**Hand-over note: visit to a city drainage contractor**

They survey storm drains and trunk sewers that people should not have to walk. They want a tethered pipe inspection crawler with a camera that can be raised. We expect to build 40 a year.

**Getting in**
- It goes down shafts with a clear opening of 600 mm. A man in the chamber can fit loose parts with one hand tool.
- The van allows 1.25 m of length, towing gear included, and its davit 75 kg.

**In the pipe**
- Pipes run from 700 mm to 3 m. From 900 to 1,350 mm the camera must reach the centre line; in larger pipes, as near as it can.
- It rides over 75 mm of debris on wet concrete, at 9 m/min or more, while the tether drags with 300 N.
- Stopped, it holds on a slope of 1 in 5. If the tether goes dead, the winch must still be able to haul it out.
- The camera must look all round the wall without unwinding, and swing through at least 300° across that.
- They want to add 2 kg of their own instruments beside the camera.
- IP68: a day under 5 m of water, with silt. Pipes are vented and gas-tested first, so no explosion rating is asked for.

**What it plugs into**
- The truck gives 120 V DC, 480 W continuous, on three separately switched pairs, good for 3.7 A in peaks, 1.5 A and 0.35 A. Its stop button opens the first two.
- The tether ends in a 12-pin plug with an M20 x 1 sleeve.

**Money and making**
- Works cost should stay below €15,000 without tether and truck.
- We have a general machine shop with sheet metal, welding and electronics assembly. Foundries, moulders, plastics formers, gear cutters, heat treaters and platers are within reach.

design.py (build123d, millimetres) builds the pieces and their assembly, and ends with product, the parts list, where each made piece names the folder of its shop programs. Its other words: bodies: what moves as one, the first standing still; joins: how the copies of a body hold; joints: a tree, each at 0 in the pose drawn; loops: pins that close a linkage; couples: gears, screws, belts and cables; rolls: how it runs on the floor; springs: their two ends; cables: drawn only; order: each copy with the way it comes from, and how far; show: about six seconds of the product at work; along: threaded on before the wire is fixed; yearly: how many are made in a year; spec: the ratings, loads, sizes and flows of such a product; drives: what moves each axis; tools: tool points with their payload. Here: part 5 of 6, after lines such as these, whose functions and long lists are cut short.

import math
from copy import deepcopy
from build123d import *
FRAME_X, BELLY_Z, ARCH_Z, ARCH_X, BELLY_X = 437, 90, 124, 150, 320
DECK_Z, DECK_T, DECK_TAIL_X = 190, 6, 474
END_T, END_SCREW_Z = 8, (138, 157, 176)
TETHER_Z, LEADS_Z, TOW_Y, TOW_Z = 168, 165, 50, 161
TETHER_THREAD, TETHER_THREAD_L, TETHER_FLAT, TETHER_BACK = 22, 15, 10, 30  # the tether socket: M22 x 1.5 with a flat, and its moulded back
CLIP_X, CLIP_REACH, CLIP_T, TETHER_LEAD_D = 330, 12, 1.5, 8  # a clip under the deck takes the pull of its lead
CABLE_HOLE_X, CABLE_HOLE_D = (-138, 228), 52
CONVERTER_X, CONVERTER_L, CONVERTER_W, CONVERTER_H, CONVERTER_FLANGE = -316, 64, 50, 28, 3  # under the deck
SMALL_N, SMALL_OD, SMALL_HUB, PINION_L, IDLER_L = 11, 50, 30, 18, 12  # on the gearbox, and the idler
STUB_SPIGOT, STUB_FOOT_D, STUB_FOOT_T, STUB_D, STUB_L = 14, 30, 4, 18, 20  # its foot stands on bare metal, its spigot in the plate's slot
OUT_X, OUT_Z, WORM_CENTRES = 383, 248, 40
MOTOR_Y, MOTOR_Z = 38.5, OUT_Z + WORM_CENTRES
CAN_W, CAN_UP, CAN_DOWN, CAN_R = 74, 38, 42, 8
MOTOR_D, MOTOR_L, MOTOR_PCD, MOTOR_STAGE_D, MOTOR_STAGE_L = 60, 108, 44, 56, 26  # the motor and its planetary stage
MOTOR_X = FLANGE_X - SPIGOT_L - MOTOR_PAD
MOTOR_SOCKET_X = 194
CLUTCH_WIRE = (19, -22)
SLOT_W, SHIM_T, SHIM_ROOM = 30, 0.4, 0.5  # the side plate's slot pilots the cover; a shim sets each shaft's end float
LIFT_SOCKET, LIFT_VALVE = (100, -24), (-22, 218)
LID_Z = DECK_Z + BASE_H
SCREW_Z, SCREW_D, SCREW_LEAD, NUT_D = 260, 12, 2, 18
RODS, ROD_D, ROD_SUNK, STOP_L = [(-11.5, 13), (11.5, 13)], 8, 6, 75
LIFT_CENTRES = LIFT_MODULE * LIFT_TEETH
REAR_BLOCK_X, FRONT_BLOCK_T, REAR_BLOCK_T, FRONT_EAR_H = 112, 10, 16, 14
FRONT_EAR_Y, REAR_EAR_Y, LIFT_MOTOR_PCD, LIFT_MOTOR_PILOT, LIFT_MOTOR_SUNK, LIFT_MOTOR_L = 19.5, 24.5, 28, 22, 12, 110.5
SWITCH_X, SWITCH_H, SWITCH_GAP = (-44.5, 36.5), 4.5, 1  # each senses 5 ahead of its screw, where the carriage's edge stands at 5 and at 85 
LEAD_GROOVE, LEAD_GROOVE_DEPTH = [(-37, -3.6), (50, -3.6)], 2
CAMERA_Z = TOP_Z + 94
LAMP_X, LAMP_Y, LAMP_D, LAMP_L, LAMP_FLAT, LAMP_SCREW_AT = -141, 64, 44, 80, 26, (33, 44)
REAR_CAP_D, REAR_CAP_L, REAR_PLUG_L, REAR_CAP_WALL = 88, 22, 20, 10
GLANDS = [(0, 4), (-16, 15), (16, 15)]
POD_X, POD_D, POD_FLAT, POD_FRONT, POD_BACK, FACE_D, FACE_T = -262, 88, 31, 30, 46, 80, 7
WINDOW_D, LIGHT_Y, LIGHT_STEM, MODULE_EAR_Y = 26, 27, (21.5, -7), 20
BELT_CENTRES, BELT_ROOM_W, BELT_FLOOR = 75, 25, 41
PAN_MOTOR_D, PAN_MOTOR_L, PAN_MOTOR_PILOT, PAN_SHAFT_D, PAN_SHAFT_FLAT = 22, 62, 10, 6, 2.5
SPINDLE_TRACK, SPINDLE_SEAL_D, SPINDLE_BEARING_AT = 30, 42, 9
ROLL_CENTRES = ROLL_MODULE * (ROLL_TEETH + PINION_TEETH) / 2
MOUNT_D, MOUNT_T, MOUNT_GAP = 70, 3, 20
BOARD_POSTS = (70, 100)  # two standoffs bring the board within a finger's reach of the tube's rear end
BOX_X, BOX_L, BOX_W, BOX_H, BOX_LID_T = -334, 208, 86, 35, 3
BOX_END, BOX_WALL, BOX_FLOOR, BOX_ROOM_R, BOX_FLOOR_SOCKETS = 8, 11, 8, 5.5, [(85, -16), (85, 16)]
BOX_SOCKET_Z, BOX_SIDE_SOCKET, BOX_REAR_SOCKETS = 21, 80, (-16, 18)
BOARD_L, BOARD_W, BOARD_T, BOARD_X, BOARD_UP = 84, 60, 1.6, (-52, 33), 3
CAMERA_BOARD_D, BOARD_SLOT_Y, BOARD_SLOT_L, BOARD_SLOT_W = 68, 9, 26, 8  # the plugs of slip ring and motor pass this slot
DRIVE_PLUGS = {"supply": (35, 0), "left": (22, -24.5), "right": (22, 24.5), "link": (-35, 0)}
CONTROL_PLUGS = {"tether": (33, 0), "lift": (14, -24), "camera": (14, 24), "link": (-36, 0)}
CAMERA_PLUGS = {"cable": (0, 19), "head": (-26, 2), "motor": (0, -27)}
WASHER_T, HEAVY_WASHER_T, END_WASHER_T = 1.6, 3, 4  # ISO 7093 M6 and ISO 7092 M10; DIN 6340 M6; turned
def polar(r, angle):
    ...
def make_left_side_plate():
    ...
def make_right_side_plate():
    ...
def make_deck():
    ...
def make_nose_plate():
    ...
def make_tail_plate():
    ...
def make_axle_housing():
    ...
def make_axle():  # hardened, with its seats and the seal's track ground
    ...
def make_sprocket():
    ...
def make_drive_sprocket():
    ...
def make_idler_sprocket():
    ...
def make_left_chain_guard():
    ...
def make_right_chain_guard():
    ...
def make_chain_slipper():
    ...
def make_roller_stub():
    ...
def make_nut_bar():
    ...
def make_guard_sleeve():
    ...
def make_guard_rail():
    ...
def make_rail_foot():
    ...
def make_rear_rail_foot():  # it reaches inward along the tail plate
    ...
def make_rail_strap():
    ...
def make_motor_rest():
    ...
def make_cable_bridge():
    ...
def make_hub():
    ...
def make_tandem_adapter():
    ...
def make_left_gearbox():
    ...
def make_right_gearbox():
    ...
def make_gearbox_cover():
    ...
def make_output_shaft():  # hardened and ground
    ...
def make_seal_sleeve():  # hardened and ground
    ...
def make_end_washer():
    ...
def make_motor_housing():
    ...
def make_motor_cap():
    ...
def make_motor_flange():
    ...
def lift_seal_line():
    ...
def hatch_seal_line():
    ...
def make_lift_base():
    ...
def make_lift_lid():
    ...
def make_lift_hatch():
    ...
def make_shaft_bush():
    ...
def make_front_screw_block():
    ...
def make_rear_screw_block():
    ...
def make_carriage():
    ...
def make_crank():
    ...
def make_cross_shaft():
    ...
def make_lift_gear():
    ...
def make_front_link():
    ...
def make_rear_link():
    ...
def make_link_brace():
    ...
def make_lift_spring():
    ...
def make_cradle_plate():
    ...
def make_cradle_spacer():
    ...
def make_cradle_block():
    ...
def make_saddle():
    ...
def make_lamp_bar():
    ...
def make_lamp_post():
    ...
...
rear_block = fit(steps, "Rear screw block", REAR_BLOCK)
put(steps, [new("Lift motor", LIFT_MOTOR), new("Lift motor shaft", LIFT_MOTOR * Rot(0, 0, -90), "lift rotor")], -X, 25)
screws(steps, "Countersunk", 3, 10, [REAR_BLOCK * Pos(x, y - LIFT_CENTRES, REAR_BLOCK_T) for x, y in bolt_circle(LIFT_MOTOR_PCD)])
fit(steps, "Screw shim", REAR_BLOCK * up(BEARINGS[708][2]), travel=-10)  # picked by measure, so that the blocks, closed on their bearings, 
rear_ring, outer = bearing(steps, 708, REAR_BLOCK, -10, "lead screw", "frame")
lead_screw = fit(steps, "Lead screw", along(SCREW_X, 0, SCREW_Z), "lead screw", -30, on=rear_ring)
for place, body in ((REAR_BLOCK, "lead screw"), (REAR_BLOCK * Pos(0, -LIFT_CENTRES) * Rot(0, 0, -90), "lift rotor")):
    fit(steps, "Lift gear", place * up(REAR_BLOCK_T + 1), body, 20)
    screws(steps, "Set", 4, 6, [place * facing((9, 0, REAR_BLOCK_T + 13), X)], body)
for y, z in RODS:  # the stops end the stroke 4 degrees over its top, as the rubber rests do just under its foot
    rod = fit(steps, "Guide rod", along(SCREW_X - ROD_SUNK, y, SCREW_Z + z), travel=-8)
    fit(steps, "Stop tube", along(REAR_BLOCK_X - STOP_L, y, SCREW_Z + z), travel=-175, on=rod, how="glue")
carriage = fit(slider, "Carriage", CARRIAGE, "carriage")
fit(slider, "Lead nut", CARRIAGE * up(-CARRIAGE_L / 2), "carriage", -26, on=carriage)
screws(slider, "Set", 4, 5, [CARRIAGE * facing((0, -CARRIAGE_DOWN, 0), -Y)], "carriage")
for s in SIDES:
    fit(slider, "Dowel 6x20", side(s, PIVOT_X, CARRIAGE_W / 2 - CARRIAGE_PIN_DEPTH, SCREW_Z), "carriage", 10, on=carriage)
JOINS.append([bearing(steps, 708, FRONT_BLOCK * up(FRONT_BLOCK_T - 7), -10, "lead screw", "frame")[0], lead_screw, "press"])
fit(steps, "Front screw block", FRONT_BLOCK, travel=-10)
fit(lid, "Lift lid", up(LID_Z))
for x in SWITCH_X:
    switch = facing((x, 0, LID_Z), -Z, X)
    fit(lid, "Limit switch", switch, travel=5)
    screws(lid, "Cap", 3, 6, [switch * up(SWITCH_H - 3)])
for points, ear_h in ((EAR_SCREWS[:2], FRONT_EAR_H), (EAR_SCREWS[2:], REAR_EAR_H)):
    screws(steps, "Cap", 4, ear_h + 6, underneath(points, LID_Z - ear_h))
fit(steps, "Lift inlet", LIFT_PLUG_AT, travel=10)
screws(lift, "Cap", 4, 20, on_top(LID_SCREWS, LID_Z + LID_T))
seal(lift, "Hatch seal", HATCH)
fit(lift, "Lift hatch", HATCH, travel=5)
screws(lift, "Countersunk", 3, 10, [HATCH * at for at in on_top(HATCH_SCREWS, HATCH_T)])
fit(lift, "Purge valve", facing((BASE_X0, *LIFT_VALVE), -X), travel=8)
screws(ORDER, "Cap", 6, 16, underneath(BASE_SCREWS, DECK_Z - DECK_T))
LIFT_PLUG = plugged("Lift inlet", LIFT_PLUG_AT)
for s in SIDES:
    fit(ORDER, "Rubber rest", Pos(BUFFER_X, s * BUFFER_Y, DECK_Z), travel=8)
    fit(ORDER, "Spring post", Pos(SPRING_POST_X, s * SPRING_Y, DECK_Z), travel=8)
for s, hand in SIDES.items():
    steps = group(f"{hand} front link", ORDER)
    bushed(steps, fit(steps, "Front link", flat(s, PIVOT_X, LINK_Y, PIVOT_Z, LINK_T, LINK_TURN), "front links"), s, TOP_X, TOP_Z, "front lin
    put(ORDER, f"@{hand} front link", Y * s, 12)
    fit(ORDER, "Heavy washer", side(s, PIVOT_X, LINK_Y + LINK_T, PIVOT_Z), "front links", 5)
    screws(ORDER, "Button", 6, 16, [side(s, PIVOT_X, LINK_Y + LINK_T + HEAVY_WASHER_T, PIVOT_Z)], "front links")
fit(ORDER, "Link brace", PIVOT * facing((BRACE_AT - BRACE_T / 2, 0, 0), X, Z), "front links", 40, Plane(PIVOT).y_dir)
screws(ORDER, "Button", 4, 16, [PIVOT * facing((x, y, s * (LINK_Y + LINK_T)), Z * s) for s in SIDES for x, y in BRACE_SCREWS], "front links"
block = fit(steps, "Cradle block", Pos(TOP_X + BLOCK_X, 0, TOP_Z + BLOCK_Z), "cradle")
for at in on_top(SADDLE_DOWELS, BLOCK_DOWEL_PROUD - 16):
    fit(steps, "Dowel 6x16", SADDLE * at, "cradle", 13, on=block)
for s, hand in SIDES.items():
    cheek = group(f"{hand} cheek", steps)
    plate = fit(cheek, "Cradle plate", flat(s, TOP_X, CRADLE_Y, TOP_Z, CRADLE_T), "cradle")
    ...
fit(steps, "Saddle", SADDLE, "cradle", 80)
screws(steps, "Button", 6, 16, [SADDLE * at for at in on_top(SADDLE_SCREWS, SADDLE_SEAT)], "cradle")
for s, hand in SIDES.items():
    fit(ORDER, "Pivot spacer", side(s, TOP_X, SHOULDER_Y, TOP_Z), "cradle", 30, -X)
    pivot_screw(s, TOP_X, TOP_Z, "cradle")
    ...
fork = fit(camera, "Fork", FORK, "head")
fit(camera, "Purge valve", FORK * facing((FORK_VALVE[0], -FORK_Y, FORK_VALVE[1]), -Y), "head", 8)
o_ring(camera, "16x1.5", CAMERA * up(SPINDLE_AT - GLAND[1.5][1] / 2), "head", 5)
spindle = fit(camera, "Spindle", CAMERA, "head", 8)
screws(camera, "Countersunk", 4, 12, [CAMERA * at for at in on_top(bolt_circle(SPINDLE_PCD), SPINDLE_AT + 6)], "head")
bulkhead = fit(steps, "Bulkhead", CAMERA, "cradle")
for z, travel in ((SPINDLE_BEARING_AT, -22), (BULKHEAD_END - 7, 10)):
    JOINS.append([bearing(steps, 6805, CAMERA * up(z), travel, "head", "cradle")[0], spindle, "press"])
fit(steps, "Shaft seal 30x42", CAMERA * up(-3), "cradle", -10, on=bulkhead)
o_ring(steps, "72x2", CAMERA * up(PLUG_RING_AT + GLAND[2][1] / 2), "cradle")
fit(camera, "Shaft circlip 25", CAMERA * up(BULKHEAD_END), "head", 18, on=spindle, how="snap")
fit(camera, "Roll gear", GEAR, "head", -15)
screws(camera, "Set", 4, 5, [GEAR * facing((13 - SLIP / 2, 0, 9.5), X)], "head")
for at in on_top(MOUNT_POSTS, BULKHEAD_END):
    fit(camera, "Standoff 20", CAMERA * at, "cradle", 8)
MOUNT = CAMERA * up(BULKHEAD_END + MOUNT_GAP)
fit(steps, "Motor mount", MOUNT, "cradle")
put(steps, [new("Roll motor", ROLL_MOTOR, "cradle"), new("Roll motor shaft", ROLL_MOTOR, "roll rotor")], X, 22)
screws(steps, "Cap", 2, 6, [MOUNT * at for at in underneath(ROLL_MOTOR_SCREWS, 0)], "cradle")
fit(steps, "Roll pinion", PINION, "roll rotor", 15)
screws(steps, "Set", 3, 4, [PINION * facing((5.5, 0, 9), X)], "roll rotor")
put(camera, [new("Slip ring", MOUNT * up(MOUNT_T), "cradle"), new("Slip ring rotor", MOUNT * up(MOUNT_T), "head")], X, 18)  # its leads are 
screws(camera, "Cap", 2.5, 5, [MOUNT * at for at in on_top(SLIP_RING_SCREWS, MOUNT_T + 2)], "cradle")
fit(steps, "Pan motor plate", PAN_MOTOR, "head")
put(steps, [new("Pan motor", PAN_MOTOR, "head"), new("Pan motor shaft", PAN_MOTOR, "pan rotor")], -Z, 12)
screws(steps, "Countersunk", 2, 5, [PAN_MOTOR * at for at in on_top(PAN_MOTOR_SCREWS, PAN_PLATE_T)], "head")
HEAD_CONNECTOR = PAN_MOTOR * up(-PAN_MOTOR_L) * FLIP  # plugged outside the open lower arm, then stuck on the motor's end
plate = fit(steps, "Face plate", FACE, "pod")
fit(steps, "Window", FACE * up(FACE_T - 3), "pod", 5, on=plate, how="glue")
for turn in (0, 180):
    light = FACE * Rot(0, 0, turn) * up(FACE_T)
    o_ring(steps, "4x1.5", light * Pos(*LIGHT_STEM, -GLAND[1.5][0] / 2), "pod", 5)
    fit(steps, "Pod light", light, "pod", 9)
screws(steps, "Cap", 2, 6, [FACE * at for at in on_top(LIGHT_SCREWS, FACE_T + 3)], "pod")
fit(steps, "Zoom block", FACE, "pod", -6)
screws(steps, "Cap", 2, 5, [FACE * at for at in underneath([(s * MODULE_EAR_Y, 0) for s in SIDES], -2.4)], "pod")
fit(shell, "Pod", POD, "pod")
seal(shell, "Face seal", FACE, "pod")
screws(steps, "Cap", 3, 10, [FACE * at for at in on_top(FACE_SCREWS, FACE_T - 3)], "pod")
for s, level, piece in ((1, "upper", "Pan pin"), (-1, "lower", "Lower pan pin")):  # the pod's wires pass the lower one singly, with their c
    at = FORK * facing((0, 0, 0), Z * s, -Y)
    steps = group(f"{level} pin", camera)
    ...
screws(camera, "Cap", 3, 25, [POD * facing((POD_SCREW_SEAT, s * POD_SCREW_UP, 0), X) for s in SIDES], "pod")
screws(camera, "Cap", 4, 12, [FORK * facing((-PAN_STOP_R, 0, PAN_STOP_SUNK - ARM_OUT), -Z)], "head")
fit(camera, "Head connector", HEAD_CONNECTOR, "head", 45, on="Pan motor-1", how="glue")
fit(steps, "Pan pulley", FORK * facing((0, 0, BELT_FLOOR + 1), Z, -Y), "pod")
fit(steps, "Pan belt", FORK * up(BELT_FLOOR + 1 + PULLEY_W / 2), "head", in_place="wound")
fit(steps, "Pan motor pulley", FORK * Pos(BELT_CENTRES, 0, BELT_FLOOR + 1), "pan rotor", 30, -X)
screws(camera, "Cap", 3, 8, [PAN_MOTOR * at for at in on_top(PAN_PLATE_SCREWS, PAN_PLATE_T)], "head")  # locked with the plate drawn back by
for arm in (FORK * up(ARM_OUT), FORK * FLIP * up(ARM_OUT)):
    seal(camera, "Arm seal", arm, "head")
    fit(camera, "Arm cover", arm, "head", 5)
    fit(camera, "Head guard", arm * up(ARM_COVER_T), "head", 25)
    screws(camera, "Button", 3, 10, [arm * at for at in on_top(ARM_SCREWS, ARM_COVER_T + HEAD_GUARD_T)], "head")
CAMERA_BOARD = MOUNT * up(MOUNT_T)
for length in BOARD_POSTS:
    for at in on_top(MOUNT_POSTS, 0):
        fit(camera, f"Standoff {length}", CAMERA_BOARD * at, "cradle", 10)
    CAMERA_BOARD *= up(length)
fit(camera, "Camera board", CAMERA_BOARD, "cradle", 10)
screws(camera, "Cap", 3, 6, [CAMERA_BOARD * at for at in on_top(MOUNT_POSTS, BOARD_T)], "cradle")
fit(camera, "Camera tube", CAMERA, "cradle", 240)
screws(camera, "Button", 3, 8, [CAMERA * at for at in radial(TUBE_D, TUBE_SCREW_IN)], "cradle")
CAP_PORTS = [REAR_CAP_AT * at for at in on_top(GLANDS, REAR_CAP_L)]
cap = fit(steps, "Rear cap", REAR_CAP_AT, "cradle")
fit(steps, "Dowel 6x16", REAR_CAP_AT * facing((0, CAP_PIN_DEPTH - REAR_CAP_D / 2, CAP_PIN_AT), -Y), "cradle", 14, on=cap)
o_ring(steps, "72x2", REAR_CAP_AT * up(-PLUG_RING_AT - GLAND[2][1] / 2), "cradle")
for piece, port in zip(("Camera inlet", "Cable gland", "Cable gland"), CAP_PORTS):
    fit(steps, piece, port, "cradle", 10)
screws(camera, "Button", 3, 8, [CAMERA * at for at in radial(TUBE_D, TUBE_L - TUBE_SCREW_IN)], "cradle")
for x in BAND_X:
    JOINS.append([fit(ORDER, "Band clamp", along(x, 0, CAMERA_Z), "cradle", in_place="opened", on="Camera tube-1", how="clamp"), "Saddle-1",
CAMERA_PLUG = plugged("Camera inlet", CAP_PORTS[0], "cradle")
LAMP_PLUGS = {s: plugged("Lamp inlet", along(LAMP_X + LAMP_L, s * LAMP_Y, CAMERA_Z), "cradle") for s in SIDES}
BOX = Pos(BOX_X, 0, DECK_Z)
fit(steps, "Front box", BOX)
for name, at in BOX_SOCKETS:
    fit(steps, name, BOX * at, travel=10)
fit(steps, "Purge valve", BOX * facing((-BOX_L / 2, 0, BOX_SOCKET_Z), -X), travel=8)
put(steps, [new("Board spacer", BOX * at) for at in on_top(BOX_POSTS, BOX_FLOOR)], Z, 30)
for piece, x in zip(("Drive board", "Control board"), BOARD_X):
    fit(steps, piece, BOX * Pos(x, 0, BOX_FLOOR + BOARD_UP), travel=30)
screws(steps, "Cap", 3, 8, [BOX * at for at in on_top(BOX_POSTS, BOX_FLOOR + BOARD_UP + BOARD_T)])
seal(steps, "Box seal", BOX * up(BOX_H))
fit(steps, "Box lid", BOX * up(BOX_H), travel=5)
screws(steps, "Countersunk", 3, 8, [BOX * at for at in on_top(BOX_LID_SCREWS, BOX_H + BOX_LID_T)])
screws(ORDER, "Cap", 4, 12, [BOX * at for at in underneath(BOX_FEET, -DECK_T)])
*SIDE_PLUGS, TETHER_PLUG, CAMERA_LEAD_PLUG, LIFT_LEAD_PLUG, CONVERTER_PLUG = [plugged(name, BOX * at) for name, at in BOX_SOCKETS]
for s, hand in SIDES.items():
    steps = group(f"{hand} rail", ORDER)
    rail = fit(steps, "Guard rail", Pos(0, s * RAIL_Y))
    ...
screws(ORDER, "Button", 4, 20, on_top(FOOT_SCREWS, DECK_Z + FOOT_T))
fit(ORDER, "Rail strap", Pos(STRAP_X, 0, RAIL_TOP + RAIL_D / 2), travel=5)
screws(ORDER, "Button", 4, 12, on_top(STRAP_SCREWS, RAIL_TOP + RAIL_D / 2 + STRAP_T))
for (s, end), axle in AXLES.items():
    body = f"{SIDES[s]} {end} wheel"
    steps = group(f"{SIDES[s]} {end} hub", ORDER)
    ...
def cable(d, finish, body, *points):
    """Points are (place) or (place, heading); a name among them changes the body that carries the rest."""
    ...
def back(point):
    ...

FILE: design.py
# Supply. The truck's power unit feeds three isolated, fused rails through the tether and makes up for its drop, with 150 V at most. It watches their leakage to earth.
# Its stop button opens the contactor of the first two, and leaves the third on: the clutches stay closed, and the self-locking worms stop and hold the crawler.
#   120 V DC, 3.7 A peak   drives     tether lead -> drive board: a fuse, a surge clamp, three reservoir cans, a 12 V converter behind a voltage limiter,
#                                     and for each motor a reversing relay and a chopper that limits it to 1.5 A
#                          controls   tether lead -> converter outlet in the box's floor -> converter under the deck -> 24 V DC, 3 A peak, isolated ->
#                                     control board (fuse, 5 V converter) -> blue lead -> camera board (5 V and 12 V converters)
#   120 V DC, 1.5 A        lamps      tether lead -> camera outlet of the box -> blue lead -> camera inlet -> two leads -> drivers and LEDs; dimmed in the truck
#   120 V DC, 0.35 A       clutches   tether lead -> both motor outlets of the box -> yellow side leads. The truck's freewheel switch opens it; so does a dead
#                                     tether, so that the crawler can always be hauled back on the reel, whose brake then holds it,
#                                     but not if it has climbed away from the shaft: for that the drives still lack their friction drags
# Earth: tether socket -> its own sealed screw in the tail plate; a core in each lead -> the shell of each connector. No 120 V touches the control or the camera board.
# Drive motors, 0.9 A rated and 1.5 A peak: drive board, yellow side leads. Lift motor, 1 A rated and limited to 1.5 A, its encoder and both limit switches:
#   bridge and inputs on the control board, third yellow lead.
# Rotation motor with encoder: a bridge on the camera board. Pan motor with encoder, pod lights and zoom block: camera board, slip ring, head connector, flat lead in the fork.
# Both head motors slip before their gears or the belt are overloaded, and their encoders are absolute, so no axis is ever run against a stop to find its zero:
#   the rotation's gives angle and turns; the pan's turns 1:1 with the pod, so that its angle alone covers all 330 degrees.
# The encoders have open collectors, which the processors pull up to 5 V.
# The control board switches the drive board through four optocouplers and the link lead. The sonde has its own cell.
YELLOW, BLUE, LEAD = "#e8d232 plastic", "#1f8fd6 plastic", "black rubber"
LEAD_D, LEAD_PITCH = 7, 8.2
FRONT_HOLE_X, REAR_HOLE_X = CABLE_HOLE_X


def under_deck(y, z, tail_x):
    """Down the front hole and along the underside of the deck."""
    return [((FRONT_HOLE_X - 1, y, (z + DECK_Z + BOX_SOCKET_Z) / 2), (0.3, 0, -1)), ((FRONT_HOLE_X + 28, y, z), X), ((tail_x, y, z), X)]


CLIP_Z = DECK_Z - DECK_T - CLIP_T - TETHER_LEAD_D / 2
CABLES = [cable(TETHER_LEAD_D, LEAD, "frame", TETHER_PLUG, ((-163, -5, 209), (1, 0.45, -0.25)), *under_deck(0, TETHER_Z, CLIP_X - 70), ((CLIP_X - 8, 0, CLIP_Z), X), ((CLIP_X + 8, 0, CLIP_Z), X),
                ((FRAME_X - TETHER_BACK, 0, TETHER_Z), X))]
for s in SIDES:
    CABLES.append(cable(LEAD_D, YELLOW, "frame", SIDE_PLUGS[s > 0], ((-193, s * 47, 211), (1, -s * 1.5, 0)), ((-163, s * 21, 210), (1, -s * 0.3, -0.15)),
                        *under_deck(s * 2 * LEAD_PITCH, LEADS_Z, REAR_HOLE_X - 9), ((REAR_HOLE_X + 15, s * 12, DECK_Z + 2), (0.1, -s * 0.15, 1)), back(MOTOR_PLUGS[s])))
CABLES.append(cable(LEAD_D, YELLOW, "frame", LIFT_LEAD_PLUG, ((-165, -LEAD_PITCH, LEADS_Z), X), ((REAR_HOLE_X - 27, -LEAD_PITCH, LEADS_Z), X), ((REAR_HOLE_X - 4, -LEAD_PITCH, 187), Z),
                    ((207, -25, 207), (-0.4, -1, 0)), ((190, -63, 215), (-0.8, -0.7, 0.6)), ((165, -69, 262), Z), ((165, -69, 292), Z), ((164, -47, 315), (-0.1, 1, 0)), back(LIFT_PLUG)))
CABLES.append(cable(LEAD_D, BLUE, "frame", CAMERA_LEAD_PLUG, ((-163, 12, 210), (1, -0.3, -0.15)), *under_deck(LEAD_PITCH, LEADS_Z, REAR_HOLE_X - 27), ((REAR_HOLE_X - 4, LEAD_PITCH, 188), Z),
                    ((201, LEAD_PITCH, 211), -X), ((188, LEAD_PITCH, 211), -X), ((165, LEAD_PITCH, 234), Z), ((163, -10, 317), (0, -0.3, 1)), ((198, -25, 354), (1, -0.1, 0.8)),
                    ((254, 0, 380), (1, 0.9, 0.3)), ((339, 105, 438), (-0.1, 0.4, 1)), "cradle", ((295, 85, 516), (-1, -0.8, 1.1)), back(CAMERA_PLUG)))  # its bow to the right is the slack for the top of the lift

CABLES.append(cable(LEAD_D, LEAD, "frame", CONVERTER_PLUG, ((-195, 38, 167), Y), ((-217, 60, 167), -X), ((CONVERTER_X + CONVERTER_L / 2, 18, 167), -X)))
CABLES.append(cable(2.4, "#7bb33a plastic", "frame", ((EARTH * Pos(TERMINAL_L, 0, 2)).position, -Z), ((FRAME_X - 6, 14, 143), (-0.3, -1, 0)), ((FRAME_X - 10, 0, TETHER_Z - 10), Z)))

# the lamp leads are fast in the rear cap, where their cores end on the camera inlet, and are plugged to the lamps
BOARD_TOP_X, CAP_END_X = CAMERA_BOARD.position.X + BOARD_T, CAP_PORTS[0].position.X
CAP_INSIDE_X, INLET_BACK = CAP_END_X - REAR_CAP_WALL, (CAP_PORTS[0] * up(-8)).position
LAMP_LOOPS = {-1: [((CAP_END_X + 24, -34, CAMERA_Z + 20), -Y), ((CAP_END_X + 4, -52, CAMERA_Z + 14), (-1, 0, -0.5)), ((95, -52, CAMERA_Z - 12), (-1, 0, -0.1)), ((25, -58, CAMERA_Z - 7), (-1, -0.15, 0.15))],
              1: [((CAP_END_X + 24, 20, CAMERA_Z + 33), Z), ((CAP_END_X - 8, 24, CAMERA_Z + 62), -X), ((90, 40, CAMERA_Z + 30), (-1, 0.2, -0.6)), ((25, 57, CAMERA_Z + 5), (-1, 0.2, -0.2))]}
for s, (y, z) in zip(SIDES, GLANDS[1:]):
    gland = Vector(CAP_INSIDE_X, y, CAMERA_Z + z)
    CABLES.append(cable(4, LEAD, "cradle", (gland, X), ((CAP_END_X + 10, y, CAMERA_Z + z), X), *LAMP_LOOPS[s], back(LAMP_PLUGS[s])))
    pin = INLET_BACK + (0, s * 3, 3)
    CABLES.append(cable(1.6, "white plastic", "cradle", (gland, -X), ((gland + pin) / 2 - X * 9, (0, pin.Y - y, pin.Z - gland.Z)), (pin, X)))
    CABLES.append(cable(1.6, "white plastic", "cradle", ((LAMP_X + LAMP_L - 8, s * LAMP_Y, CAMERA_Z), -X), ((LAMP_X + DRIVER_END, s * LAMP_Y, CAMERA_Z), -X)))

# the towing bridle, which takes the tether's pull off its plug: two sleeved legs and the loop of wire rope between them
BRIDLE_TIPS = {s: ((570, s * 30, 264), (1, -s * 0.3, 1)) for s in SIDES}
for s in SIDES:
    CABLES.append(cable(10, LEAD, "frame", ((FRAME_X + END_T + 36, s * TOW_Y, TOW_Z), (1, 0, 0.8)), BRIDLE_TIPS[s]))
CABLES.append(cable(4, LEAD, "frame", BRIDLE_TIPS[-1], ((591, 0, 287), Y), back(BRIDLE_TIPS[1])))

# inside the drive units: motor leads, and clutch leads along the motor and through the flange
for s in SIDES:
    y, low = s * MOTOR_Y, MOTOR_Z - CAN_DOWN + 8
    wire_y, wire_z = y - s * CLUTCH_WIRE[0], MOTOR_Z + CLUTCH_WIRE[1]
    CABLES.append(cable(2, "red plastic", "frame", ((MOTOR_SOCKET_X - 3, y, low), Z), ((MOTOR_SOCKET_X - 3, y, low + 14), Z), ((MOTOR_X - MOTOR_L, y, low + 22), X)))
    CABLES.append(cable(1.6, "white plastic", "frame", ((MOTOR_SOCKET_X, y - s * 2, low), Z), ((MOTOR_SOCKET_X + 6, y - s * 14, low + 8), (1, -s * 1.2, 0.2)),
                        ((MOTOR_SOCKET_X + 20, wire_y - s * 1.5, wire_z - 1.8), X), ((MOTOR_X - 4, wire_y - s * 1.5, wire_z - 1.8), X), ((MOTOR_X + 4, wire_y - s * 0.5, wire_z - 0.6), X),
                        ((OUT_X - 30, wire_y, wire_z), X)))

# inside the lift base
SOCKET_END = Vector(*LIFT_SOCKET, LID_Z + 2)
MOTOR_TAIL_X = REAR_BLOCK_X + LIFT_MOTOR_SUNK - LIFT_MOTOR_L
CABLES.append(cable(3, "red plastic", "frame", (SOCKET_END - Y * 2.5, -Z), ((92, -28, 250), (-0.6, 0, -1)), ((55, -28, SCREW_Z - LIFT_CENTRES - 8), -X),
                    ((MOTOR_TAIL_X + 22, -26, SCREW_Z - LIFT_CENTRES - 8), -X), ((MOTOR_TAIL_X + 8, -13, SCREW_Z - LIFT_CENTRES - 8), (-0.3, 1, 0))))
GROOVE_Y = LEAD_GROOVE[0][1]
for k, tail in enumerate(([((LEAD_GROOVE[1][0], GROOVE_Y, LID_Z - 1.2), -X), ((LEAD_GROOVE[1][0] - 14, GROOVE_Y, LID_Z + 1), -X), ((SWITCH_X[0] + 8, GROOVE_Y, LID_Z + 1), -X)],
                          [((74, 0, LID_Z - 1.5), -X), ((SWITCH_X[1] + 8, 0, LID_Z - 2), -X)])):
    CABLES.append(cable(1.5, "grey plastic", "frame", (SOCKET_END + (3 * k - 2, 2, 0), -Z), ((SOCKET_END.X + 3 * k - 5, SOCKET_END.Y + 8, LID_Z - 1.5), (-0.6, 1, 0)), *tail))


# inside the front box
def on_board(board, plugs, name):
    x, y = plugs[name]
    return (BOX_X + BOARD_X[board] + x, y, DECK_Z + BOX_FLOOR + BOARD_UP + BOARD_T), -Z


*TO_MOTORS, TO_TETHER, TO_CAMERA, TO_LIFT, TO_CONVERTER = [(BOX * at * up(-8)).position for _, at in BOX_SOCKETS]
WIRE_Z = DECK_Z + BOX_SOCKET_Z
for s in SIDES:
    CABLES.append(cable(2.4, "red plastic", "frame", (TO_MOTORS[s > 0] - X * 2, -Y * s), ((-268, s * 21, WIRE_Z + 8), (-1, 0, 0.3)), ((-350, s * 23, WIRE_Z + 9), -X), on_board(0, DRIVE_PLUGS, SIDES[s])))
    CABLES.append(cable(1.6, "white plastic", "frame", (TO_TETHER + (0, s * 4, 3), -X), ((-251, s * 25, WIRE_Z + 3), Y * s), (TO_MOTORS[s > 0] + (3, 0, 2), Y * s)))  # clutch
CABLES.append(cable(2.4, "grey plastic", "frame", (TO_LIFT, Z), ((-260, -17, WIRE_Z + 1), -X), ((-277, -21, WIRE_Z + 2), (-1, -0.3, 0)), on_board(1, CONTROL_PLUGS, "lift")))
CABLES.append(cable(2.4, "grey plastic", "frame", (TO_CAMERA, -X), ((-258, 16, WIRE_Z + 2), (-1, 0, 0.1)), ((-277, 20, WIRE_Z + 2), (-1, 0.3, 0)), on_board(1, CONTROL_PLUGS, "camera")))
CABLES.append(cable(2.4, "grey plastic", "frame", (TO_TETHER, -X), ((-258, -6, WIRE_Z + 2), (-1, 0.7, 0)), on_board(1, CONTROL_PLUGS, "tether")))
CABLES.append(cable(2, "red plastic", "frame", (TO_TETHER + Z * 5, -X), ((-275, 0, WIRE_Z + 10), -X), ((-338, 0, WIRE_Z + 10), -X), on_board(0, DRIVE_PLUGS, "supply")))
CABLES.append(cable(2, "red plastic", "frame", (TO_TETHER + (0, 4, -2), -X), ((-247, 0, WIRE_Z - 2), Y), (TO_CAMERA + (0, -3, -2), X)))  # lamps
CABLES.append(cable(2, "red plastic", "frame", (TO_TETHER - Z * 4, -X), ((-249, 0, WIRE_Z - 5), Y), (TO_CONVERTER + (2, -2, 0), -Z)))
CABLES.append(cable(2, "red plastic", "frame", (TO_CONVERTER + (-2, 1, 0), Z), ((-260, 10, WIRE_Z + 2), (-1, -0.7, 0)), (Vector(on_board(1, CONTROL_PLUGS, "tether")[0]) + Y * 4, -Z)))
CABLES.append(cable(2, "grey plastic", "frame", back(on_board(1, CONTROL_PLUGS, "link")), ((-339, 14, WIRE_Z + 4), Y), ((-354, 30, WIRE_Z + 4), -X), ((-395, 30, WIRE_Z + 6), -X),
                    ((-419, 12, WIRE_Z + 7), (-0.3, -1, 0)), on_board(0, DRIVE_PLUGS, "link")))


# inside the camera
def on_camera_board(name):
    return (CAMERA_BOARD * Pos(*CAMERA_PLUGS[name], BOARD_T)).position, -X


def in_fork(x, y, z):
    return Vector(POD_X + x, y, CAMERA_Z + z)


MOUNT_BACK_X = MOUNT.position.X + MOUNT_T
SERVICE_LOOP = [(Vector(CAP_INSIDE_X - 20 - 3.5 * k, *polar(20, 90 * k - 45)) + Z * CAMERA_Z, (-0.11, *polar(1, 90 * k + 45))) for k in range(5)]  # the cap is plugged 100 off the tube
CABLES.append(cable(3, "grey plastic", "cradle", (INLET_BACK - Z * 2, -X), *SERVICE_LOOP, ((BOARD_TOP_X + 22, 15, CAMERA_Z + 12), (-0.6, -0.6, 1)), on_camera_board("cable")))
SLOT_Z = CAMERA_Z + BOARD_SLOT_Y
CABLES.append(cable(3, "grey plastic", "cradle", ((MOUNT_BACK_X + 22, 0, CAMERA_Z), X), ((BOARD_TOP_X - 20, -6, SLOT_Z), X), ((BOARD_TOP_X + 8, -6, SLOT_Z), X), ((BOARD_TOP_X + 18, -16, SLOT_Z - 3.5), (0, -1, -0.35)),
                    on_camera_board("head")))
CABLES.append(cable(2, "red plastic", "cradle", ((MOUNT_BACK_X + 62, 0, CAMERA_Z - ROLL_CENTRES), X), ((BOARD_TOP_X - 20, 4, SLOT_Z), X), ((BOARD_TOP_X + 6, 4, SLOT_Z), X),
                    ((BOARD_TOP_X + 19, 2, CAMERA_Z - 9), -Z), on_camera_board("motor")))
# flat leads in the fork: slip ring to head connector, and from there to the pan motor and, by a spiral that takes up the pan, to the pod
CONNECTOR_Z = HEAD_CONNECTOR.position.Z - CAMERA_Z - 4
CABLES.append(cable(1, "orange plastic", "head", ((MOUNT_BACK_X - 14, 0, CAMERA_Z), -X), (in_fork(BELT_CENTRES + 17, 0, -1), -X), (in_fork(BELT_CENTRES + 11, 0, -6), -Z),
                    (in_fork(BELT_CENTRES + 11, 0, CONNECTOR_Z - 2), -Z), (in_fork(BELT_CENTRES + 7, 0, CONNECTOR_Z - 6), -X), (in_fork(BELT_CENTRES + 3, 0, CONNECTOR_Z), Z)))
CABLES.append(cable(1, "orange plastic", "head", (in_fork(BELT_CENTRES - 1, 4, CONNECTOR_Z), -Z), (in_fork(BELT_CENTRES - 4.5, 4, CONNECTOR_Z - 4), -X), (in_fork(BELT_CENTRES - 8, 4, CONNECTOR_Z + 4), Z)))
SPIRAL = [(in_fork(*polar(11 - 0.8 * k, -90 - 90 * k), -44 - 0.7 * k), (*polar(1, 180 - 90 * k), -0.04)) for k in range(7)]
CABLES.append(cable(1, "orange plastic", "head", (in_fork(BELT_CENTRES - 3, -3, CONNECTOR_Z), -Z), (in_fork(BELT_CENTRES - 3, -3, -38), -Z), (in_fork(BELT_CENTRES - 10, -4, -44), -X), *SPIRAL,
                    (in_fork(4.5, 1.5, -48), (-0.4, -1, 0.1)), (in_fork(0, 0, -43), Z), "pod", (in_fork(0, 0, -16), Z)))
for s in SIDES:
    y, z = -s * LIGHT_STEM[0], s * LIGHT_STEM[1]
    CABLES.append(cable(1, "orange plastic", "pod", (in_fork(-10, -s * 16, z), -Y * s), (in_fork(-16, y, z), -X), (in_fork(-POD_FRONT, y, z), -X)))

if __name__ == "__main__":
    assembly = Compound(children=[
        *[place * piece for piece in [make_left_side_plate()] for place in PLACES["Left side plate"]],  # Left side plate
        *[place * piece for piece in [make_axle_housing()] for place in PLACES["Axle housing"]],  # Axle housing
        *[place * piece for piece in [make_purge_valve()] for place in PLACES["Purge valve"]],  # Purge valve
        *[place * piece for piece in [make_countersunk_screw(5, 20)] for place in PLACES["Countersunk screw M5x20"]],  # Countersunk screw M5x20
        *[place * piece for piece in [make_right_side_plate()] for place in PLACES["Right side plate"]],  # Right side plate
        *[place * piece for piece in [make_nose_plate()] for place in PLACES["Nose plate"]],  # Nose plate
        *[place * piece for piece in [make_tail_plate()] for place in PLACES["Tail plate"]],  # Tail plate
        *[place * piece for piece in [make_tether_socket()] for place in PLACES["Tether socket"]],  # Tether socket
        *[place * piece for piece in [make_tether_nut()] for place in PLACES["Tether nut"]],  # Tether nut
        *[place * piece for piece in [make_tether_cap()] for place in PLACES["Tether cap"]],  # Tether cap
        *[place * piece for piece in [make_button_screw(4, 16)] for place in PLACES["Button screw M4x16"]],  # Button screw M4x16
        *[place * piece for piece in [make_towing_eye()] for place in PLACES["Towing eye"]],  # Towing eye
        *[place * piece for piece in [make_lock_nut()] for place in PLACES["Lock nut"]],  # Lock nut
        *[place * piece for piece in [make_ring_terminal()] for place in PLACES["Ring terminal"]],  # Ring terminal
        *[place * piece for piece in [ring(5.3, 10, 0.5)] for place in PLACES["Spring washer"]],  # Spring washer
        *[place * piece for piece in [make_cap_screw(5, 8)] for place in PLACES["Cap screw M5x8"]],  # Cap screw M5x8

        *[place * piece for piece in [make_deck()] for place in PLACES["Deck"]],  # Deck
        *[place * piece for piece in [make_button_screw(4, 12)] for place in PLACES["Button screw M4x12"]],  # Button screw M4x12
        *[place * piece for piece in [make_motor_rest()] for place in PLACES["Motor rest"]],  # Motor rest
        *[place * piece for piece in [make_cap_screw(5, 16)] for place in PLACES["Cap screw M5x16"]],  # Cap screw M5x16
        *[place * piece for piece in [make_grommet()] for place in PLACES["Grommet"]],  # Grommet
        *[place * piece for piece in [make_cable_bridge()] for place in PLACES["Cable bridge"]],  # Cable bridge
        *[place * piece for piece in [make_cap_screw(4, 35)] for place in PLACES["Cap screw M4x35"]],  # Cap screw M4x35
        *[place * piece for piece in [make_converter()] for place in PLACES["Converter"]],  # Converter
        *[place * piece for piece in [make_cap_screw(4, 8)] for place in PLACES["Cap screw M4x8"]],  # Cap screw M4x8
        *[place * piece for piece in [make_cable_clip()] for place in PLACES["Cable clip"]],  # Cable clip
        *[place * piece for piece in [make_axle()] for place in PLACES["Axle"]],  # Axle
        *[place * piece for piece in [make_inner_ring(6004)] for place in PLACES["Bearing 6004 inner ring"]],  # Bearing 6004 inner ring
        *[place * piece for piece in [make_outer_ring(6004)] for place in PLACES["Bearing 6004 outer ring"]],  # Bearing 6004 outer ring
        *[place * piece for piece in [make_shaft_circlip(19, 1.2, 4, 2.6, 2, 4, 3.6)] for place in PLACES["Shaft circlip 20"]],  # Shaft circlip 20
        *[place * piece for piece in [make_inner_ring(6003)] for place in PLACES["Bearing 6003 inner ring"]],  # Bearing 6003 inner ring
        *[place * piece for piece in [make_outer_ring(6003)] for place in PLACES["Bearing 6003 outer ring"]],  # Bearing 6003 outer ring
        *[place * piece for piece in [make_shaft_circlip(16.2, 1, 3.8, 2.3, 1.7, 3.4, 3.3)] for place in PLACES["Shaft circlip 17"]],  # Shaft circlip 17
        *[place * piece for piece in [make_bore_circlip(44.5, 1.75, 5.9, 4.1, 2.5, 7.1)] for place in PLACES["Bore circlip 42"]],  # Bore circlip 42
        *[place * piece for piece in [make_shaft_seal(25, 42)] for place in PLACES["Shaft seal 25x42"]],  # Shaft seal 25x42
        *[place * piece for piece in [make_key(6, 50)] for place in PLACES["Key 6x6x50"]],  # Key 6x6x50
        *[place * piece for piece in [make_sprocket()] for place in PLACES["Sprocket"]],  # Sprocket
        *[place * piece for piece in [make_left_gearbox()] for place in PLACES["Left gearbox"]],  # Left gearbox
        *[place * piece for piece in [make_inner_ring(6200)] for place in PLACES["Bearing 6200 inner ring"]],  # Bearing 6200 inner ring
        *[place * piece for piece in [make_outer_ring(6200)] for place in PLACES["Bearing 6200 outer ring"]],  # Bearing 6200 outer ring
        *[place * piece for piece in [ring(28, 31.8, SHIM_T)] for place in PLACES["Bearing shim"]],  # Bearing shim
        *[place * piece for piece in [make_clutch_coil()] for place in PLACES["Clutch coil"]],  # Clutch coil
        *[place * piece for piece in [make_cap_screw(4, 12)] for place in PLACES["Cap screw M4x12"]],  # Cap screw M4x12
        *[place * piece for piece in [make_output_shaft()] for place in PLACES["Output shaft"]],  # Output shaft
        *[place * piece for piece in [make_key(6, 32)] for place in PLACES["Key 6x6x32"]],  # Key 6x6x32
        *[place * piece for piece in [make_clutch_rotor()] for place in PLACES["Clutch rotor"]],  # Clutch rotor
        *[place * piece for piece in [make_clutch_armature()] for place in PLACES["Clutch armature"]],  # Clutch armature
        *[place * piece for piece in [make_worm_wheel()] for place in PLACES["Worm wheel"]],  # Worm wheel
        *[place * piece for piece in [make_dowel(6, 14)] for place in PLACES["Dowel 6x14"]],  # Dowel 6x14
        *[place * piece for piece in [make_inner_ring(6804)] for place in PLACES["Bearing 6804 inner ring"]],  # Bearing 6804 inner ring
        *[place * piece for piece in [make_outer_ring(6804)] for place in PLACES["Bearing 6804 outer ring"]],  # Bearing 6804 outer ring
        *[place * piece for piece in [make_o_ring(20, 1.5)] for place in PLACES["O-ring 20x1.5"]],  # O-ring 20x1.5
        *[place * piece for piece in [make_seal_sleeve()] for place in PLACES["Seal sleeve"]],  # Seal sleeve
        *[place * piece for piece in [make_o_ring(72, 2)] for place in PLACES["O-ring 72x2"]],  # O-ring 72x2
        *[place * piece for piece in [make_gearbox_cover()] for place in PLACES["Gearbox cover"]],  # Gearbox cover
        *[place * piece for piece in [make_shaft_seal(25, 37)] for place in PLACES["Shaft seal 25x37"]],  # Shaft seal 25x37
        *[place * piece for piece in [make_countersunk_screw(3, 10)] for place in PLACES["Countersunk screw M3x10"]],  # Countersunk screw M3x10
        *[place * piece for piece in [make_motor_flange()] for place in PLACES["Motor flange"]],  # Motor flange
        *[place * piece for piece in [make_drive_motor()] for place in PLACES["Drive motor"]],  # Drive motor
        *[place * piece for piece in [make_drive_motor_shaft()] for place in PLACES["Drive motor shaft"]],  # Drive motor shaft
        *[place * piece for piece in [make_cap_screw(4, 30)] for place in PLACES["Cap screw M4x30"]],  # Cap screw M4x30
        *[place * piece for piece in [make_inner_ring(6002)] for place in PLACES["Bearing 6002 inner ring"]],  # Bearing 6002 inner ring
        *[place * piece for piece in [make_outer_ring(6002)] for place in PLACES["Bearing 6002 outer ring"]],  # Bearing 6002 outer ring
        *[place * piece for piece in [make_worm()] for place in PLACES["Worm"]],  # Worm
        *[place * piece for piece in [make_o_ring(66, 2)] for place in PLACES["O-ring 66x2"]],  # O-ring 66x2
        *[place * piece for piece in [make_tie_rod()] for place in PLACES["Tie rod"]],  # Tie rod
        *[place * piece for piece in [make_motor_housing()] for place in PLACES["Motor housing"]],  # Motor housing
        *[place * piece for piece in [make_panel_socket("Motor inlet")] for place in PLACES["Motor inlet"]],  # Motor inlet
        *[place * piece for piece in [make_motor_cap()] for place in PLACES["Motor cap"]],  # Motor cap
        *[place * piece for piece in [make_tie_nut()] for place in PLACES["Tie nut"]],  # Tie nut
        *[place * piece for piece in [make_key(6, PINION_L, round_ends=False)] for place in PLACES["Key 6x6x18"]],  # Key 6x6x18
        *[place * piece for piece in [make_drive_sprocket()] for place in PLACES["Drive sprocket"]],  # Drive sprocket
        *[place * piece for piece in [make_end_washer()] for place in PLACES["End washer"]],  # End washer
        *[place * piece for piece in [make_countersunk_screw(6, 16)] for place in PLACES["Countersunk screw M6x16"]],  # Countersunk screw M6x16
        *[place * piece for piece in [make_right_gearbox()] for place in PLACES["Right gearbox"]],  # Right gearbox
        *[place * piece for piece in [make_sonde()] for place in PLACES["Sonde"]],  # Sonde
        *[place * piece for piece in [make_cable_tie()] for place in PLACES["Cable tie"]],  # Cable tie
        *[place * piece for piece in [make_plug("Motor inlet")] for place in PLACES["Motor inlet plug"]],  # Motor inlet plug
        *[place * piece for piece in [make_plug_nut("Motor inlet")] for place in PLACES["Motor inlet nut"]],  # Motor inlet nut
        *[place * piece for piece in [make_chain_slipper()] for place in PLACES["Chain slipper"]],  # Chain slipper
        *[place * piece for piece in [make_cap_screw(4, 20)] for place in PLACES["Cap screw M4x20"]],  # Cap screw M4x20
        *[place * piece for piece in [make_idler_sprocket()] for place in PLACES["Idler sprocket"]],  # Idler sprocket
        *[place * piece for piece in [make_bush(STUB_D, 20, IDLER_L, 26, 1)] for place in PLACES["Idler bush"]],  # Idler bush
        *[place * piece for piece in [make_roller_stub()] for place in PLACES["Roller stub"]],  # Roller stub
        *[place * piece for piece in [make_shaft_circlip(17, 1.2, 3.9, 2.4, 2, 4, 3.4)] for place in PLACES["Shaft circlip 18"]],  # Shaft circlip 18
        *[place * piece for piece in [make_nut_bar()] for place in PLACES["Nut bar"]],  # Nut bar
        *[place * piece for piece in [make_cap_screw(8, 25)] for place in PLACES["Cap screw M8x25"]],  # Cap screw M8x25
        *[place * piece for piece in [make_chain()] for place in PLACES["Chain"]],  # Chain
        *[place * piece for piece in [make_set_screw(4, 30)] for place in PLACES["Set screw M4x30"]],  # Set screw M4x30
        *[place * piece for piece in [make_guard_sleeve()] for place in PLACES["Guard sleeve"]],  # Guard sleeve
        *[place * piece for piece in [make_left_chain_guard()] for place in PLACES["Left chain guard"]],  # Left chain guard
        *[place * piece for piece in [make_blind_grommet()] for place in PLACES["Blind grommet"]],  # Blind grommet
        *[place * piece for piece in [ring(6.4, 18, WASHER_T)] for place in PLACES["Large washer"]],  # Large washer
        *[place * piece for piece in [make_button_screw(6, 35)] for place in PLACES["Button screw M6x35"]],  # Button screw M6x35
        *[place * piece for piece in [make_right_chain_guard()] for place in PLACES["Right chain guard"]],  # Right chain guard
        *[place * piece for piece in [make_lift_base()] for place in PLACES["Lift base"]],  # Lift base
        *[place * piece for piece in [make_crank()] for place in PLACES["Crank"]],  # Crank
        *[place * piece for piece in [make_cross_shaft()] for place in PLACES["Cross shaft"]],  # Cross shaft
        *[place * piece for piece in [make_dowel(6, 30)] for place in PLACES["Dowel 6x30"]],  # Dowel 6x30
        *[place * piece for piece in [make_o_ring(20, 2)] for place in PLACES["O-ring 20x2"]],  # O-ring 20x2
        *[place * piece for piece in [make_shaft_bush()] for place in PLACES["Shaft bush"]],  # Shaft bush
        *[place * piece for piece in [make_countersunk_screw(3, 12)] for place in PLACES["Countersunk screw M3x12"]],  # Countersunk screw M3x12
        *[place * piece for piece in [make_seal(lift_seal_line())] for place in PLACES["Lift lid seal"]],  # Lift lid seal
        *[place * piece for piece in [make_rear_screw_block()] for place in PLACES["Rear screw block"]],  # Rear screw block
        *[place * piece for piece in [make_lift_motor()] for place in PLACES["Lift motor"]],  # Lift motor
        *[place * piece for piece in [make_lift_motor_shaft()] for place in PLACES["Lift motor shaft"]],  # Lift motor shaft
        *[place * piece for piece in [ring(16, 21.9, SHIM_ROOM)] for place in PLACES["Screw shim"]],  # Screw shim
        *[place * piece for piece in [make_inner_ring(708)] for place in PLACES["Bearing 708 inner ring"]],  # Bearing 708 inner ring
        *[place * piece for piece in [make_outer_ring(708)] for place in PLACES["Bearing 708 outer ring"]],  # Bearing 708 outer ring
        *[place * piece for piece in [make_lead_screw()] for place in PLACES["Lead screw"]],  # Lead screw
        *[place * piece for piece in [make_lift_gear()] for place in PLACES["Lift gear"]],  # Lift gear
        *[place * piece for piece in [make_set_screw(4, 6)] for place in PLACES["Set screw M4x6"]],  # Set screw M4x6
        *[place * piece for piece in [make_dowel(ROD_D, SCREW_L + 2 * ROD_SUNK)] for place in PLACES["Guide rod"]],  # Guide rod
        *[place * piece for piece in [ring(8.2, 12, STOP_L)] for place in PLACES["Stop tube"]],  # Stop tube
        *[place * piece for piece in [make_carriage()] for place in PLACES["Carriage"]],  # Carriage
        *[place * piece for piece in [make_lead_nut()] for place in PLACES["Lead nut"]],  # Lead nut
        *[place * piece for piece in [make_set_screw(4, 5)] for place in PLACES["Set screw M4x5"]],  # Set screw M4x5
        *[place * piece for piece in [make_dowel(6, 20)] for place in PLACES["Dowel 6x20"]],  # Dowel 6x20
        *[place * piece for piece in [make_front_screw_block()] for place in PLACES["Front screw block"]],  # Front screw block
        *[place * piece for piece in [make_lift_lid()] for place in PLACES["Lift lid"]],  # Lift lid
        *[place * piece for piece in [make_limit_switch()] for place in PLACES["Limit switch"]],  # Limit switch
        *[place * piece for piece in [make_cap_screw(3, 6)] for place in PLACES["Cap screw M3x6"]],  # Cap screw M3x6
        *[place * piece for piece in [make_cap_screw(4, 50)] for place in PLACES["Cap screw M4x50"]],  # Cap screw M4x50
        *[place * piece for piece in [make_panel_socket("Lift inlet")] for place in PLACES["Lift inlet"]],  # Lift inlet
        *[place * piece for piece in [make_seal(hatch_seal_line())] for place in PLACES["Hatch seal"]],  # Hatch seal
        *[place * piece for piece in [make_lift_hatch()] for place in PLACES["Lift hatch"]],  # Lift hatch
        *[place * piece for piece in [make_cap_screw(6, 16)] for place in PLACES["Cap screw M6x16"]],  # Cap screw M6x16
        *[place * piece for piece in [make_plug("Lift inlet")] for place in PLACES["Lift inlet plug"]],  # Lift inlet plug
        *[place * piece for piece in [make_plug_nut("Lift inlet")] for place in PLACES["Lift inlet nut"]],  # Lift inlet nut
        *[place * piece for piece in [make_rubber_rest()] for place in PLACES["Rubber rest"]],  # Rubber rest
        *[place * piece for piece in [make_spring_post()] for place in PLACES["Spring post"]],  # Spring post
        *[place * piece for piece in [make_front_link()] for place in PLACES["Front link"]],  # Front link
        *[place * piece for piece in [make_bush(10, 12, 9, 18, 1)] for place in PLACES["Pivot bush"]],  # Pivot bush
        *[place * piece for piece in [ring(6.4, 17, HEAVY_WASHER_T)] for place in PLACES["Heavy washer"]],  # Heavy washer
        *[place * piece for piece in [make_button_screw(6, 16)] for place in PLACES["Button screw M6x16"]],  # Button screw M6x16
        *[place * piece for piece in [make_link_brace()] for place in PLACES["Link brace"]],  # Link brace
        *[place * piece for piece in [make_cradle_block()] for place in PLACES["Cradle block"]],  # Cradle block
        *[place * piece for piece in [make_dowel(6, 16)] for place in PLACES["Dowel 6x16"]],  # Dowel 6x16
        *[place * piece for piece in [make_cradle_plate()] for place in PLACES["Cradle plate"]],  # Cradle plate
        *[place * piece for piece in [make_cradle_spacer()] for place in PLACES["Cradle spacer"]],  # Cradle spacer
        *[place * piece for piece in [make_lamp_bar()] for place in PLACES["Lamp bar"]],  # Lamp bar
        *[place * piece for piece in [make_lamp_body()] for place in PLACES["Lamp body"]],  # Lamp body
        *[place * piece for piece in [make_led_light()] for place in PLACES["LED light"]],  # LED light
        *[place * piece for piece in [make_lamp_gasket()] for place in PLACES["Lamp gasket"]],  # Lamp gasket
        *[place * piece for piece in [ring(0, 40, 3)] for place in PLACES["Lamp glass"]],  # Lamp glass
        *[place * piece for piece in [make_lamp_bezel()] for place in PLACES["Lamp bezel"]],  # Lamp bezel
        *[place * piece for piece in [make_panel_socket("Lamp inlet")] for place in PLACES["Lamp inlet"]],  # Lamp inlet
        *[place * piece for piece in [make_lamp_post()] for place in PLACES["Lamp post"]],  # Lamp post
        *[place * piece for piece in [make_cap_screw(5, 25)] for place in PLACES["Cap screw M5x25"]],  # Cap screw M5x25
        *[place * piece for piece in [make_fitted_screw()] for place in PLACES["Fitted screw"]],  # Fitted screw
        *[place * piece for piece in [make_saddle()] for place in PLACES["Saddle"]],  # Saddle
        *[place * piece for piece in [ring(10.2, 18, 5)] for place in PLACES["Pivot spacer"]],  # Pivot spacer
        *[place * piece for piece in [ring(10.5, 18, WASHER_T)] for place in PLACES["Pivot washer"]],  # Pivot washer
        *[place * piece for piece in [make_shoulder_screw()] for place in PLACES["Shoulder screw"]],  # Shoulder screw
        *[place * piece for piece in [make_rear_link()] for place in PLACES["Rear link"]],  # Rear link
        *[place * piece for piece in [make_lift_spring()] for place in PLACES["Lift spring"]],  # Lift spring
        *[place * piece for piece in [make_fork()] for place in PLACES["Fork"]],  # Fork
        *[place * piece for piece in [make_o_ring(16, 1.5)] for place in PLACES["O-ring 16x1.5"]],  # O-ring 16x1.5
        *[place * piece for piece in [make_spindle()] for place in PLACES["Spindle"]],  # Spindle
        *[place * piece for piece in [make_countersunk_screw(4, 12)] for place in PLACES["Countersunk screw M4x12"]],  # Countersunk screw M4x12
        *[place * piece for piece in [make_bulkhead()] for place in PLACES["Bulkhead"]],  # Bulkhead
        *[place * piece for piece in [make_inner_ring(6805)] for place in PLACES["Bearing 6805 inner ring"]],  # Bearing 6805 inner ring
        *[place * piece for piece in [make_outer_ring(6805)] for place in PLACES["Bearing 6805 outer ring"]],  # Bearing 6805 outer ring
        *[place * piece for piece in [make_shaft_seal(SPINDLE_TRACK, SPINDLE_SEAL_D)] for place in PLACES["Shaft seal 30x42"]],  # Shaft seal 30x42
        *[place * piece for piece in [make_shaft_circlip(23.9, 1.2, 4.4, 3, 2, 4, 4.2)] for place in PLACES["Shaft circlip 25"]],  # Shaft circlip 25
        *[place * piece for piece in [make_roll_gear()] for place in PLACES["Roll gear"]],  # Roll gear
        *[place * piece for piece in [make_standoff(MOUNT_GAP, 6)] for place in PLACES["Standoff 20"]],  # Standoff 20
        *[place * piece for piece in [make_motor_mount()] for place in PLACES["Motor mount"]],  # Motor mount
        *[place * piece for piece in [make_roll_motor()] for place in PLACES["Roll motor"]],  # Roll motor
        *[place * piece for piece in [make_roll_motor_shaft()] for place in PLACES["Roll motor shaft"]],  # Roll motor shaft
        *[place * piece for piece in [make_cap_screw(2, 6)] for place in PLACES["Cap screw M2x6"]],  # Cap screw M2x6
        *[place * piece for piece in [make_roll_pinion()] for place in PLACES["Roll pinion"]],  # Roll pinion
        *[place * piece for piece in [make_set_screw(3, 4)] for place in PLACES["Set screw M3x4"]],  # Set screw M3x4
        *[place * piece for piece in [make_slip_ring()] for place in PLACES["Slip ring"]],  # Slip ring
        *[place * piece for piece in [make_slip_ring_rotor()] for place in PLACES["Slip ring rotor"]],  # Slip ring rotor
        *[place * piece for piece in [make_cap_screw(2.5, 5)] for place in PLACES["Cap screw M2.5x5"]],  # Cap screw M2.5x5
        *[place * piece for piece in [make_pan_motor_plate()] for place in PLACES["Pan motor plate"]],  # Pan motor plate
        *[place * piece for piece in [make_pan_motor()] for place in PLACES["Pan motor"]],  # Pan motor
        *[place * piece for piece in [make_pan_motor_shaft()] for place in PLACES["Pan motor shaft"]],  # Pan motor shaft
        *[place * piece for piece in [make_countersunk_screw(2, 5)] for place in PLACES["Countersunk screw M2x5"]],  # Countersunk screw M2x5
        *[place * piece for piece in [make_face_plate()] for place in PLACES["Face plate"]],  # Face plate
        *[place * piece for piece in [ring(0, WINDOW_D, 3)] for place in PLACES["Window"]],  # Window
        *[place * piece for piece in [make_o_ring(4, 1.5)] for place in PLACES["O-ring 4x1.5"]],  # O-ring 4x1.5
        *[place * piece for piece in [make_pod_light()] for place in PLACES["Pod light"]],  # Pod light
        *[place * piece for piece in [make_zoom_block()] for place in PLACES["Zoom block"]],  # Zoom block
        *[place * piece for piece in [make_cap_screw(2, 5)] for place in PLACES["Cap screw M2x5"]],  # Cap screw M2x5
        *[place * piece for piece in [make_pod()] for place in PLACES["Pod"]],  # Pod
        *[place * piece for piece in [make_seal(face_seal_line())] for place in PLACES["Face seal"]],  # Face seal
        *[place * piece for piece in [make_cap_screw(3, 10)] for place in PLACES["Cap screw M3x10"]],  # Cap screw M3x10
        *[place * piece for piece in [make_pan_pin()] for place in PLACES["Pan pin"]],  # Pan pin
        *[place * piece for piece in [make_inner_ring(6800)] for place in PLACES["Bearing 6800 inner ring"]],  # Bearing 6800 inner ring
        *[place * piece for piece in [make_outer_ring(6800)] for place in PLACES["Bearing 6800 outer ring"]],  # Bearing 6800 outer ring
        *[place * piece for piece in [make_o_ring(5.5, 1.5)] for place in PLACES["O-ring 5.5x1.5"]],  # O-ring 5.5x1.5
        *[place * piece for piece in [make_o_ring(7.5, 1.5)] for place in PLACES["O-ring 7.5x1.5"]],  # O-ring 7.5x1.5
        *[place * piece for piece in [make_lower_pan_pin()] for place in PLACES["Lower pan pin"]],  # Lower pan pin
        *[place * piece for piece in [make_cap_screw(3, 25)] for place in PLACES["Cap screw M3x25"]],  # Cap screw M3x25
        *[place * piece for piece in [make_head_connector()] for place in PLACES["Head connector"]],  # Head connector
        *[place * piece for piece in [make_pulley(8, PULLEY_FLAT)] for place in PLACES["Pan pulley"]],  # Pan pulley
        *[place * piece for piece in [make_pan_belt()] for place in PLACES["Pan belt"]],  # Pan belt
        *[place * piece for piece in [make_pulley(PAN_SHAFT_D, PAN_SHAFT_FLAT)] for place in PLACES["Pan motor pulley"]],  # Pan motor pulley
        *[place * piece for piece in [make_cap_screw(3, 8)] for place in PLACES["Cap screw M3x8"]],  # Cap screw M3x8
        *[place * piece for piece in [make_seal(arm_seal_line())] for place in PLACES["Arm seal"]],  # Arm seal
        *[place * piece for piece in [make_arm_cover()] for place in PLACES["Arm cover"]],  # Arm cover
        *[place * piece for piece in [make_head_guard()] for place in PLACES["Head guard"]],  # Head guard
        *[place * piece for piece in [make_button_screw(3, 10)] for place in PLACES["Button screw M3x10"]],  # Button screw M3x10
        *[place * piece for piece in [make_standoff(BOARD_POSTS[0], 8)] for place in PLACES["Standoff 70"]],  # Standoff 70
        *[place * piece for piece in [make_standoff(BOARD_POSTS[1], 8)] for place in PLACES["Standoff 100"]],  # Standoff 100
        *[place * piece for piece in [make_camera_board()] for place in PLACES["Camera board"]],  # Camera board

        *[place * piece for piece in [make_camera_tube()] for place in PLACES["Camera tube"]],  # Camera tube
        *[place * piece for piece in [make_button_screw(3, 8)] for place in PLACES["Button screw M3x8"]],  # Button screw M3x8
        *[place * piece for piece in [make_rear_cap()] for place in PLACES["Rear cap"]],  # Rear cap
        *[place * piece for piece in [make_panel_socket("Camera inlet")] for place in PLACES["Camera inlet"]],  # Camera inlet
        *[place * piece for piece in [make_gland(8, 4)] for place in PLACES["Cable gland"]],  # Cable gland
        *[place * piece for piece in [make_band_clamp()] for place in PLACES["Band clamp"]],  # Band clamp
        *[place * piece for piece in [make_plug("Camera inlet")] for place in PLACES["Camera inlet plug"]],  # Camera inlet plug
        *[place * piece for piece in [make_plug_nut("Camera inlet")] for place in PLACES["Camera inlet nut"]],  # Camera inlet nut
        *[place * piece for piece in [make_plug("Lamp inlet")] for place in PLACES["Lamp inlet plug"]],  # Lamp inlet plug
        *[place * piece for piece in [make_plug_nut("Lamp inlet")] for place in PLACES["Lamp inlet nut"]],  # Lamp inlet nut
        *[place * piece for piece in [make_front_box()] for place in PLACES["Front box"]],  # Front box
        *[place * piece for piece in [make_panel_socket("Motor outlet")] for place in PLACES["Motor outlet"]],  # Motor outlet
        *[place * piece for piece in [make_panel_socket("Tether inlet")] for place in PLACES["Tether inlet"]],  # Tether inlet
        *[place * piece for piece in [make_panel_socket("Camera outlet")] for place in PLACES["Camera outlet"]],  # Camera outlet
        *[place * piece for piece in [make_panel_socket("Lift outlet")] for place in PLACES["Lift outlet"]],  # Lift outlet
        *[place * piece for piece in [make_panel_socket("Converter outlet")] for place in PLACES["Converter outlet"]],  # Converter outlet
        *[place * piece for piece in [ring(3.2, 6, BOARD_UP)] for place in PLACES["Board spacer"]],  # Board spacer
        *[place * piece for piece in [make_drive_board()] for place in PLACES["Drive board"]],  # Drive board
        *[place * piece for piece in [make_control_board()] for place in PLACES["Control board"]],  # Control board
        *[place * piece for piece in [make_seal(box_seal_line())] for place in PLACES["Box seal"]],  # Box seal
        *[place * piece for piece in [make_box_lid()] for place in PLACES["Box lid"]],  # Box lid
        *[place * piece for piece in [make_countersunk_screw(3, 8)] for place in PLACES["Countersunk screw M3x8"]],  # Countersunk screw M3x8
        *[place * piece for piece in [make_plug("Motor outlet")] for place in PLACES["Motor outlet plug"]],  # Motor outlet plug
        *[place * piece for piece in [make_plug_nut("Motor outlet")] for place in PLACES["Motor outlet nut"]],  # Motor outlet nut
        *[place * piece for piece in [make_plug("Tether inlet")] for place in PLACES["Tether inlet plug"]],  # Tether inlet plug
        *[place * piece for piece in [make_plug_nut("Tether inlet")] for place in PLACES["Tether inlet nut"]],  # Tether inlet nut
        *[place * piece for piece in [make_plug("Camera outlet")] for place in PLACES["Camera outlet plug"]],  # Camera outlet plug
        *[place * piece for piece in [make_plug_nut("Camera outlet")] for place in PLACES["Camera outlet nut"]],  # Camera outlet nut
        *[place * piece for piece in [make_plug("Lift outlet")] for place in PLACES["Lift outlet plug"]],  # Lift outlet plug
        *[place * piece for piece in [make_plug_nut("Lift outlet")] for place in PLACES["Lift outlet nut"]],  # Lift outlet nut
        *[place * piece for piece in [make_plug("Converter outlet")] for place in PLACES["Converter outlet plug"]],  # Converter outlet plug
        *[place * piece for piece in [make_plug_nut("Converter outlet")] for place in PLACES["Converter outlet nut"]],  # Converter outlet nut
        *[place * piece for piece in [make_guard_rail()] for place in PLACES["Guard rail"]],  # Guard rail
        *[place * piece for piece in [make_rail_foot()] for place in PLACES["Rail foot"]],  # Rail foot
        *[place * piece for piece in [make_rear_rail_foot()] for place in PLACES["Rear rail foot"]],  # Rear rail foot
        *[place * piece for piece in [make_button_screw(4, 20)] for place in PLACES["Button screw M4x20"]],  # Button screw M4x20
        *[place * piece for piece in [make_rail_strap()] for place in PLACES["Rail strap"]],  # Rail strap
        *[place * piece for piece in [make_hub()] for place in PLACES["Hub"]],  # Hub
        *[place * piece for piece in [make_set_screw(6, 6)] for place in PLACES["Set screw M6x6"]],  # Set screw M6x6
        *[place * piece for piece in [make_tyre()] for place in PLACES["Tyre"]],  # Tyre
        *[place * piece for piece in [make_inner_tube()] for place in PLACES["Inner tube"]],  # Inner tube
        *[place * piece for piece in [make_tyre_valve()] for place in PLACES["Tyre valve"]],  # Tyre valve
        *[place * piece for piece in [make_rim()] for place in PLACES["Rim"]],  # Rim
        *[place * piece for piece in [make_wheel_bolt()] for place in PLACES["Wheel bolt"]],  # Wheel bolt
        *[place * piece for piece in [make_tandem_adapter()] for place in PLACES["Tandem adapter"]],  # Tandem adapter
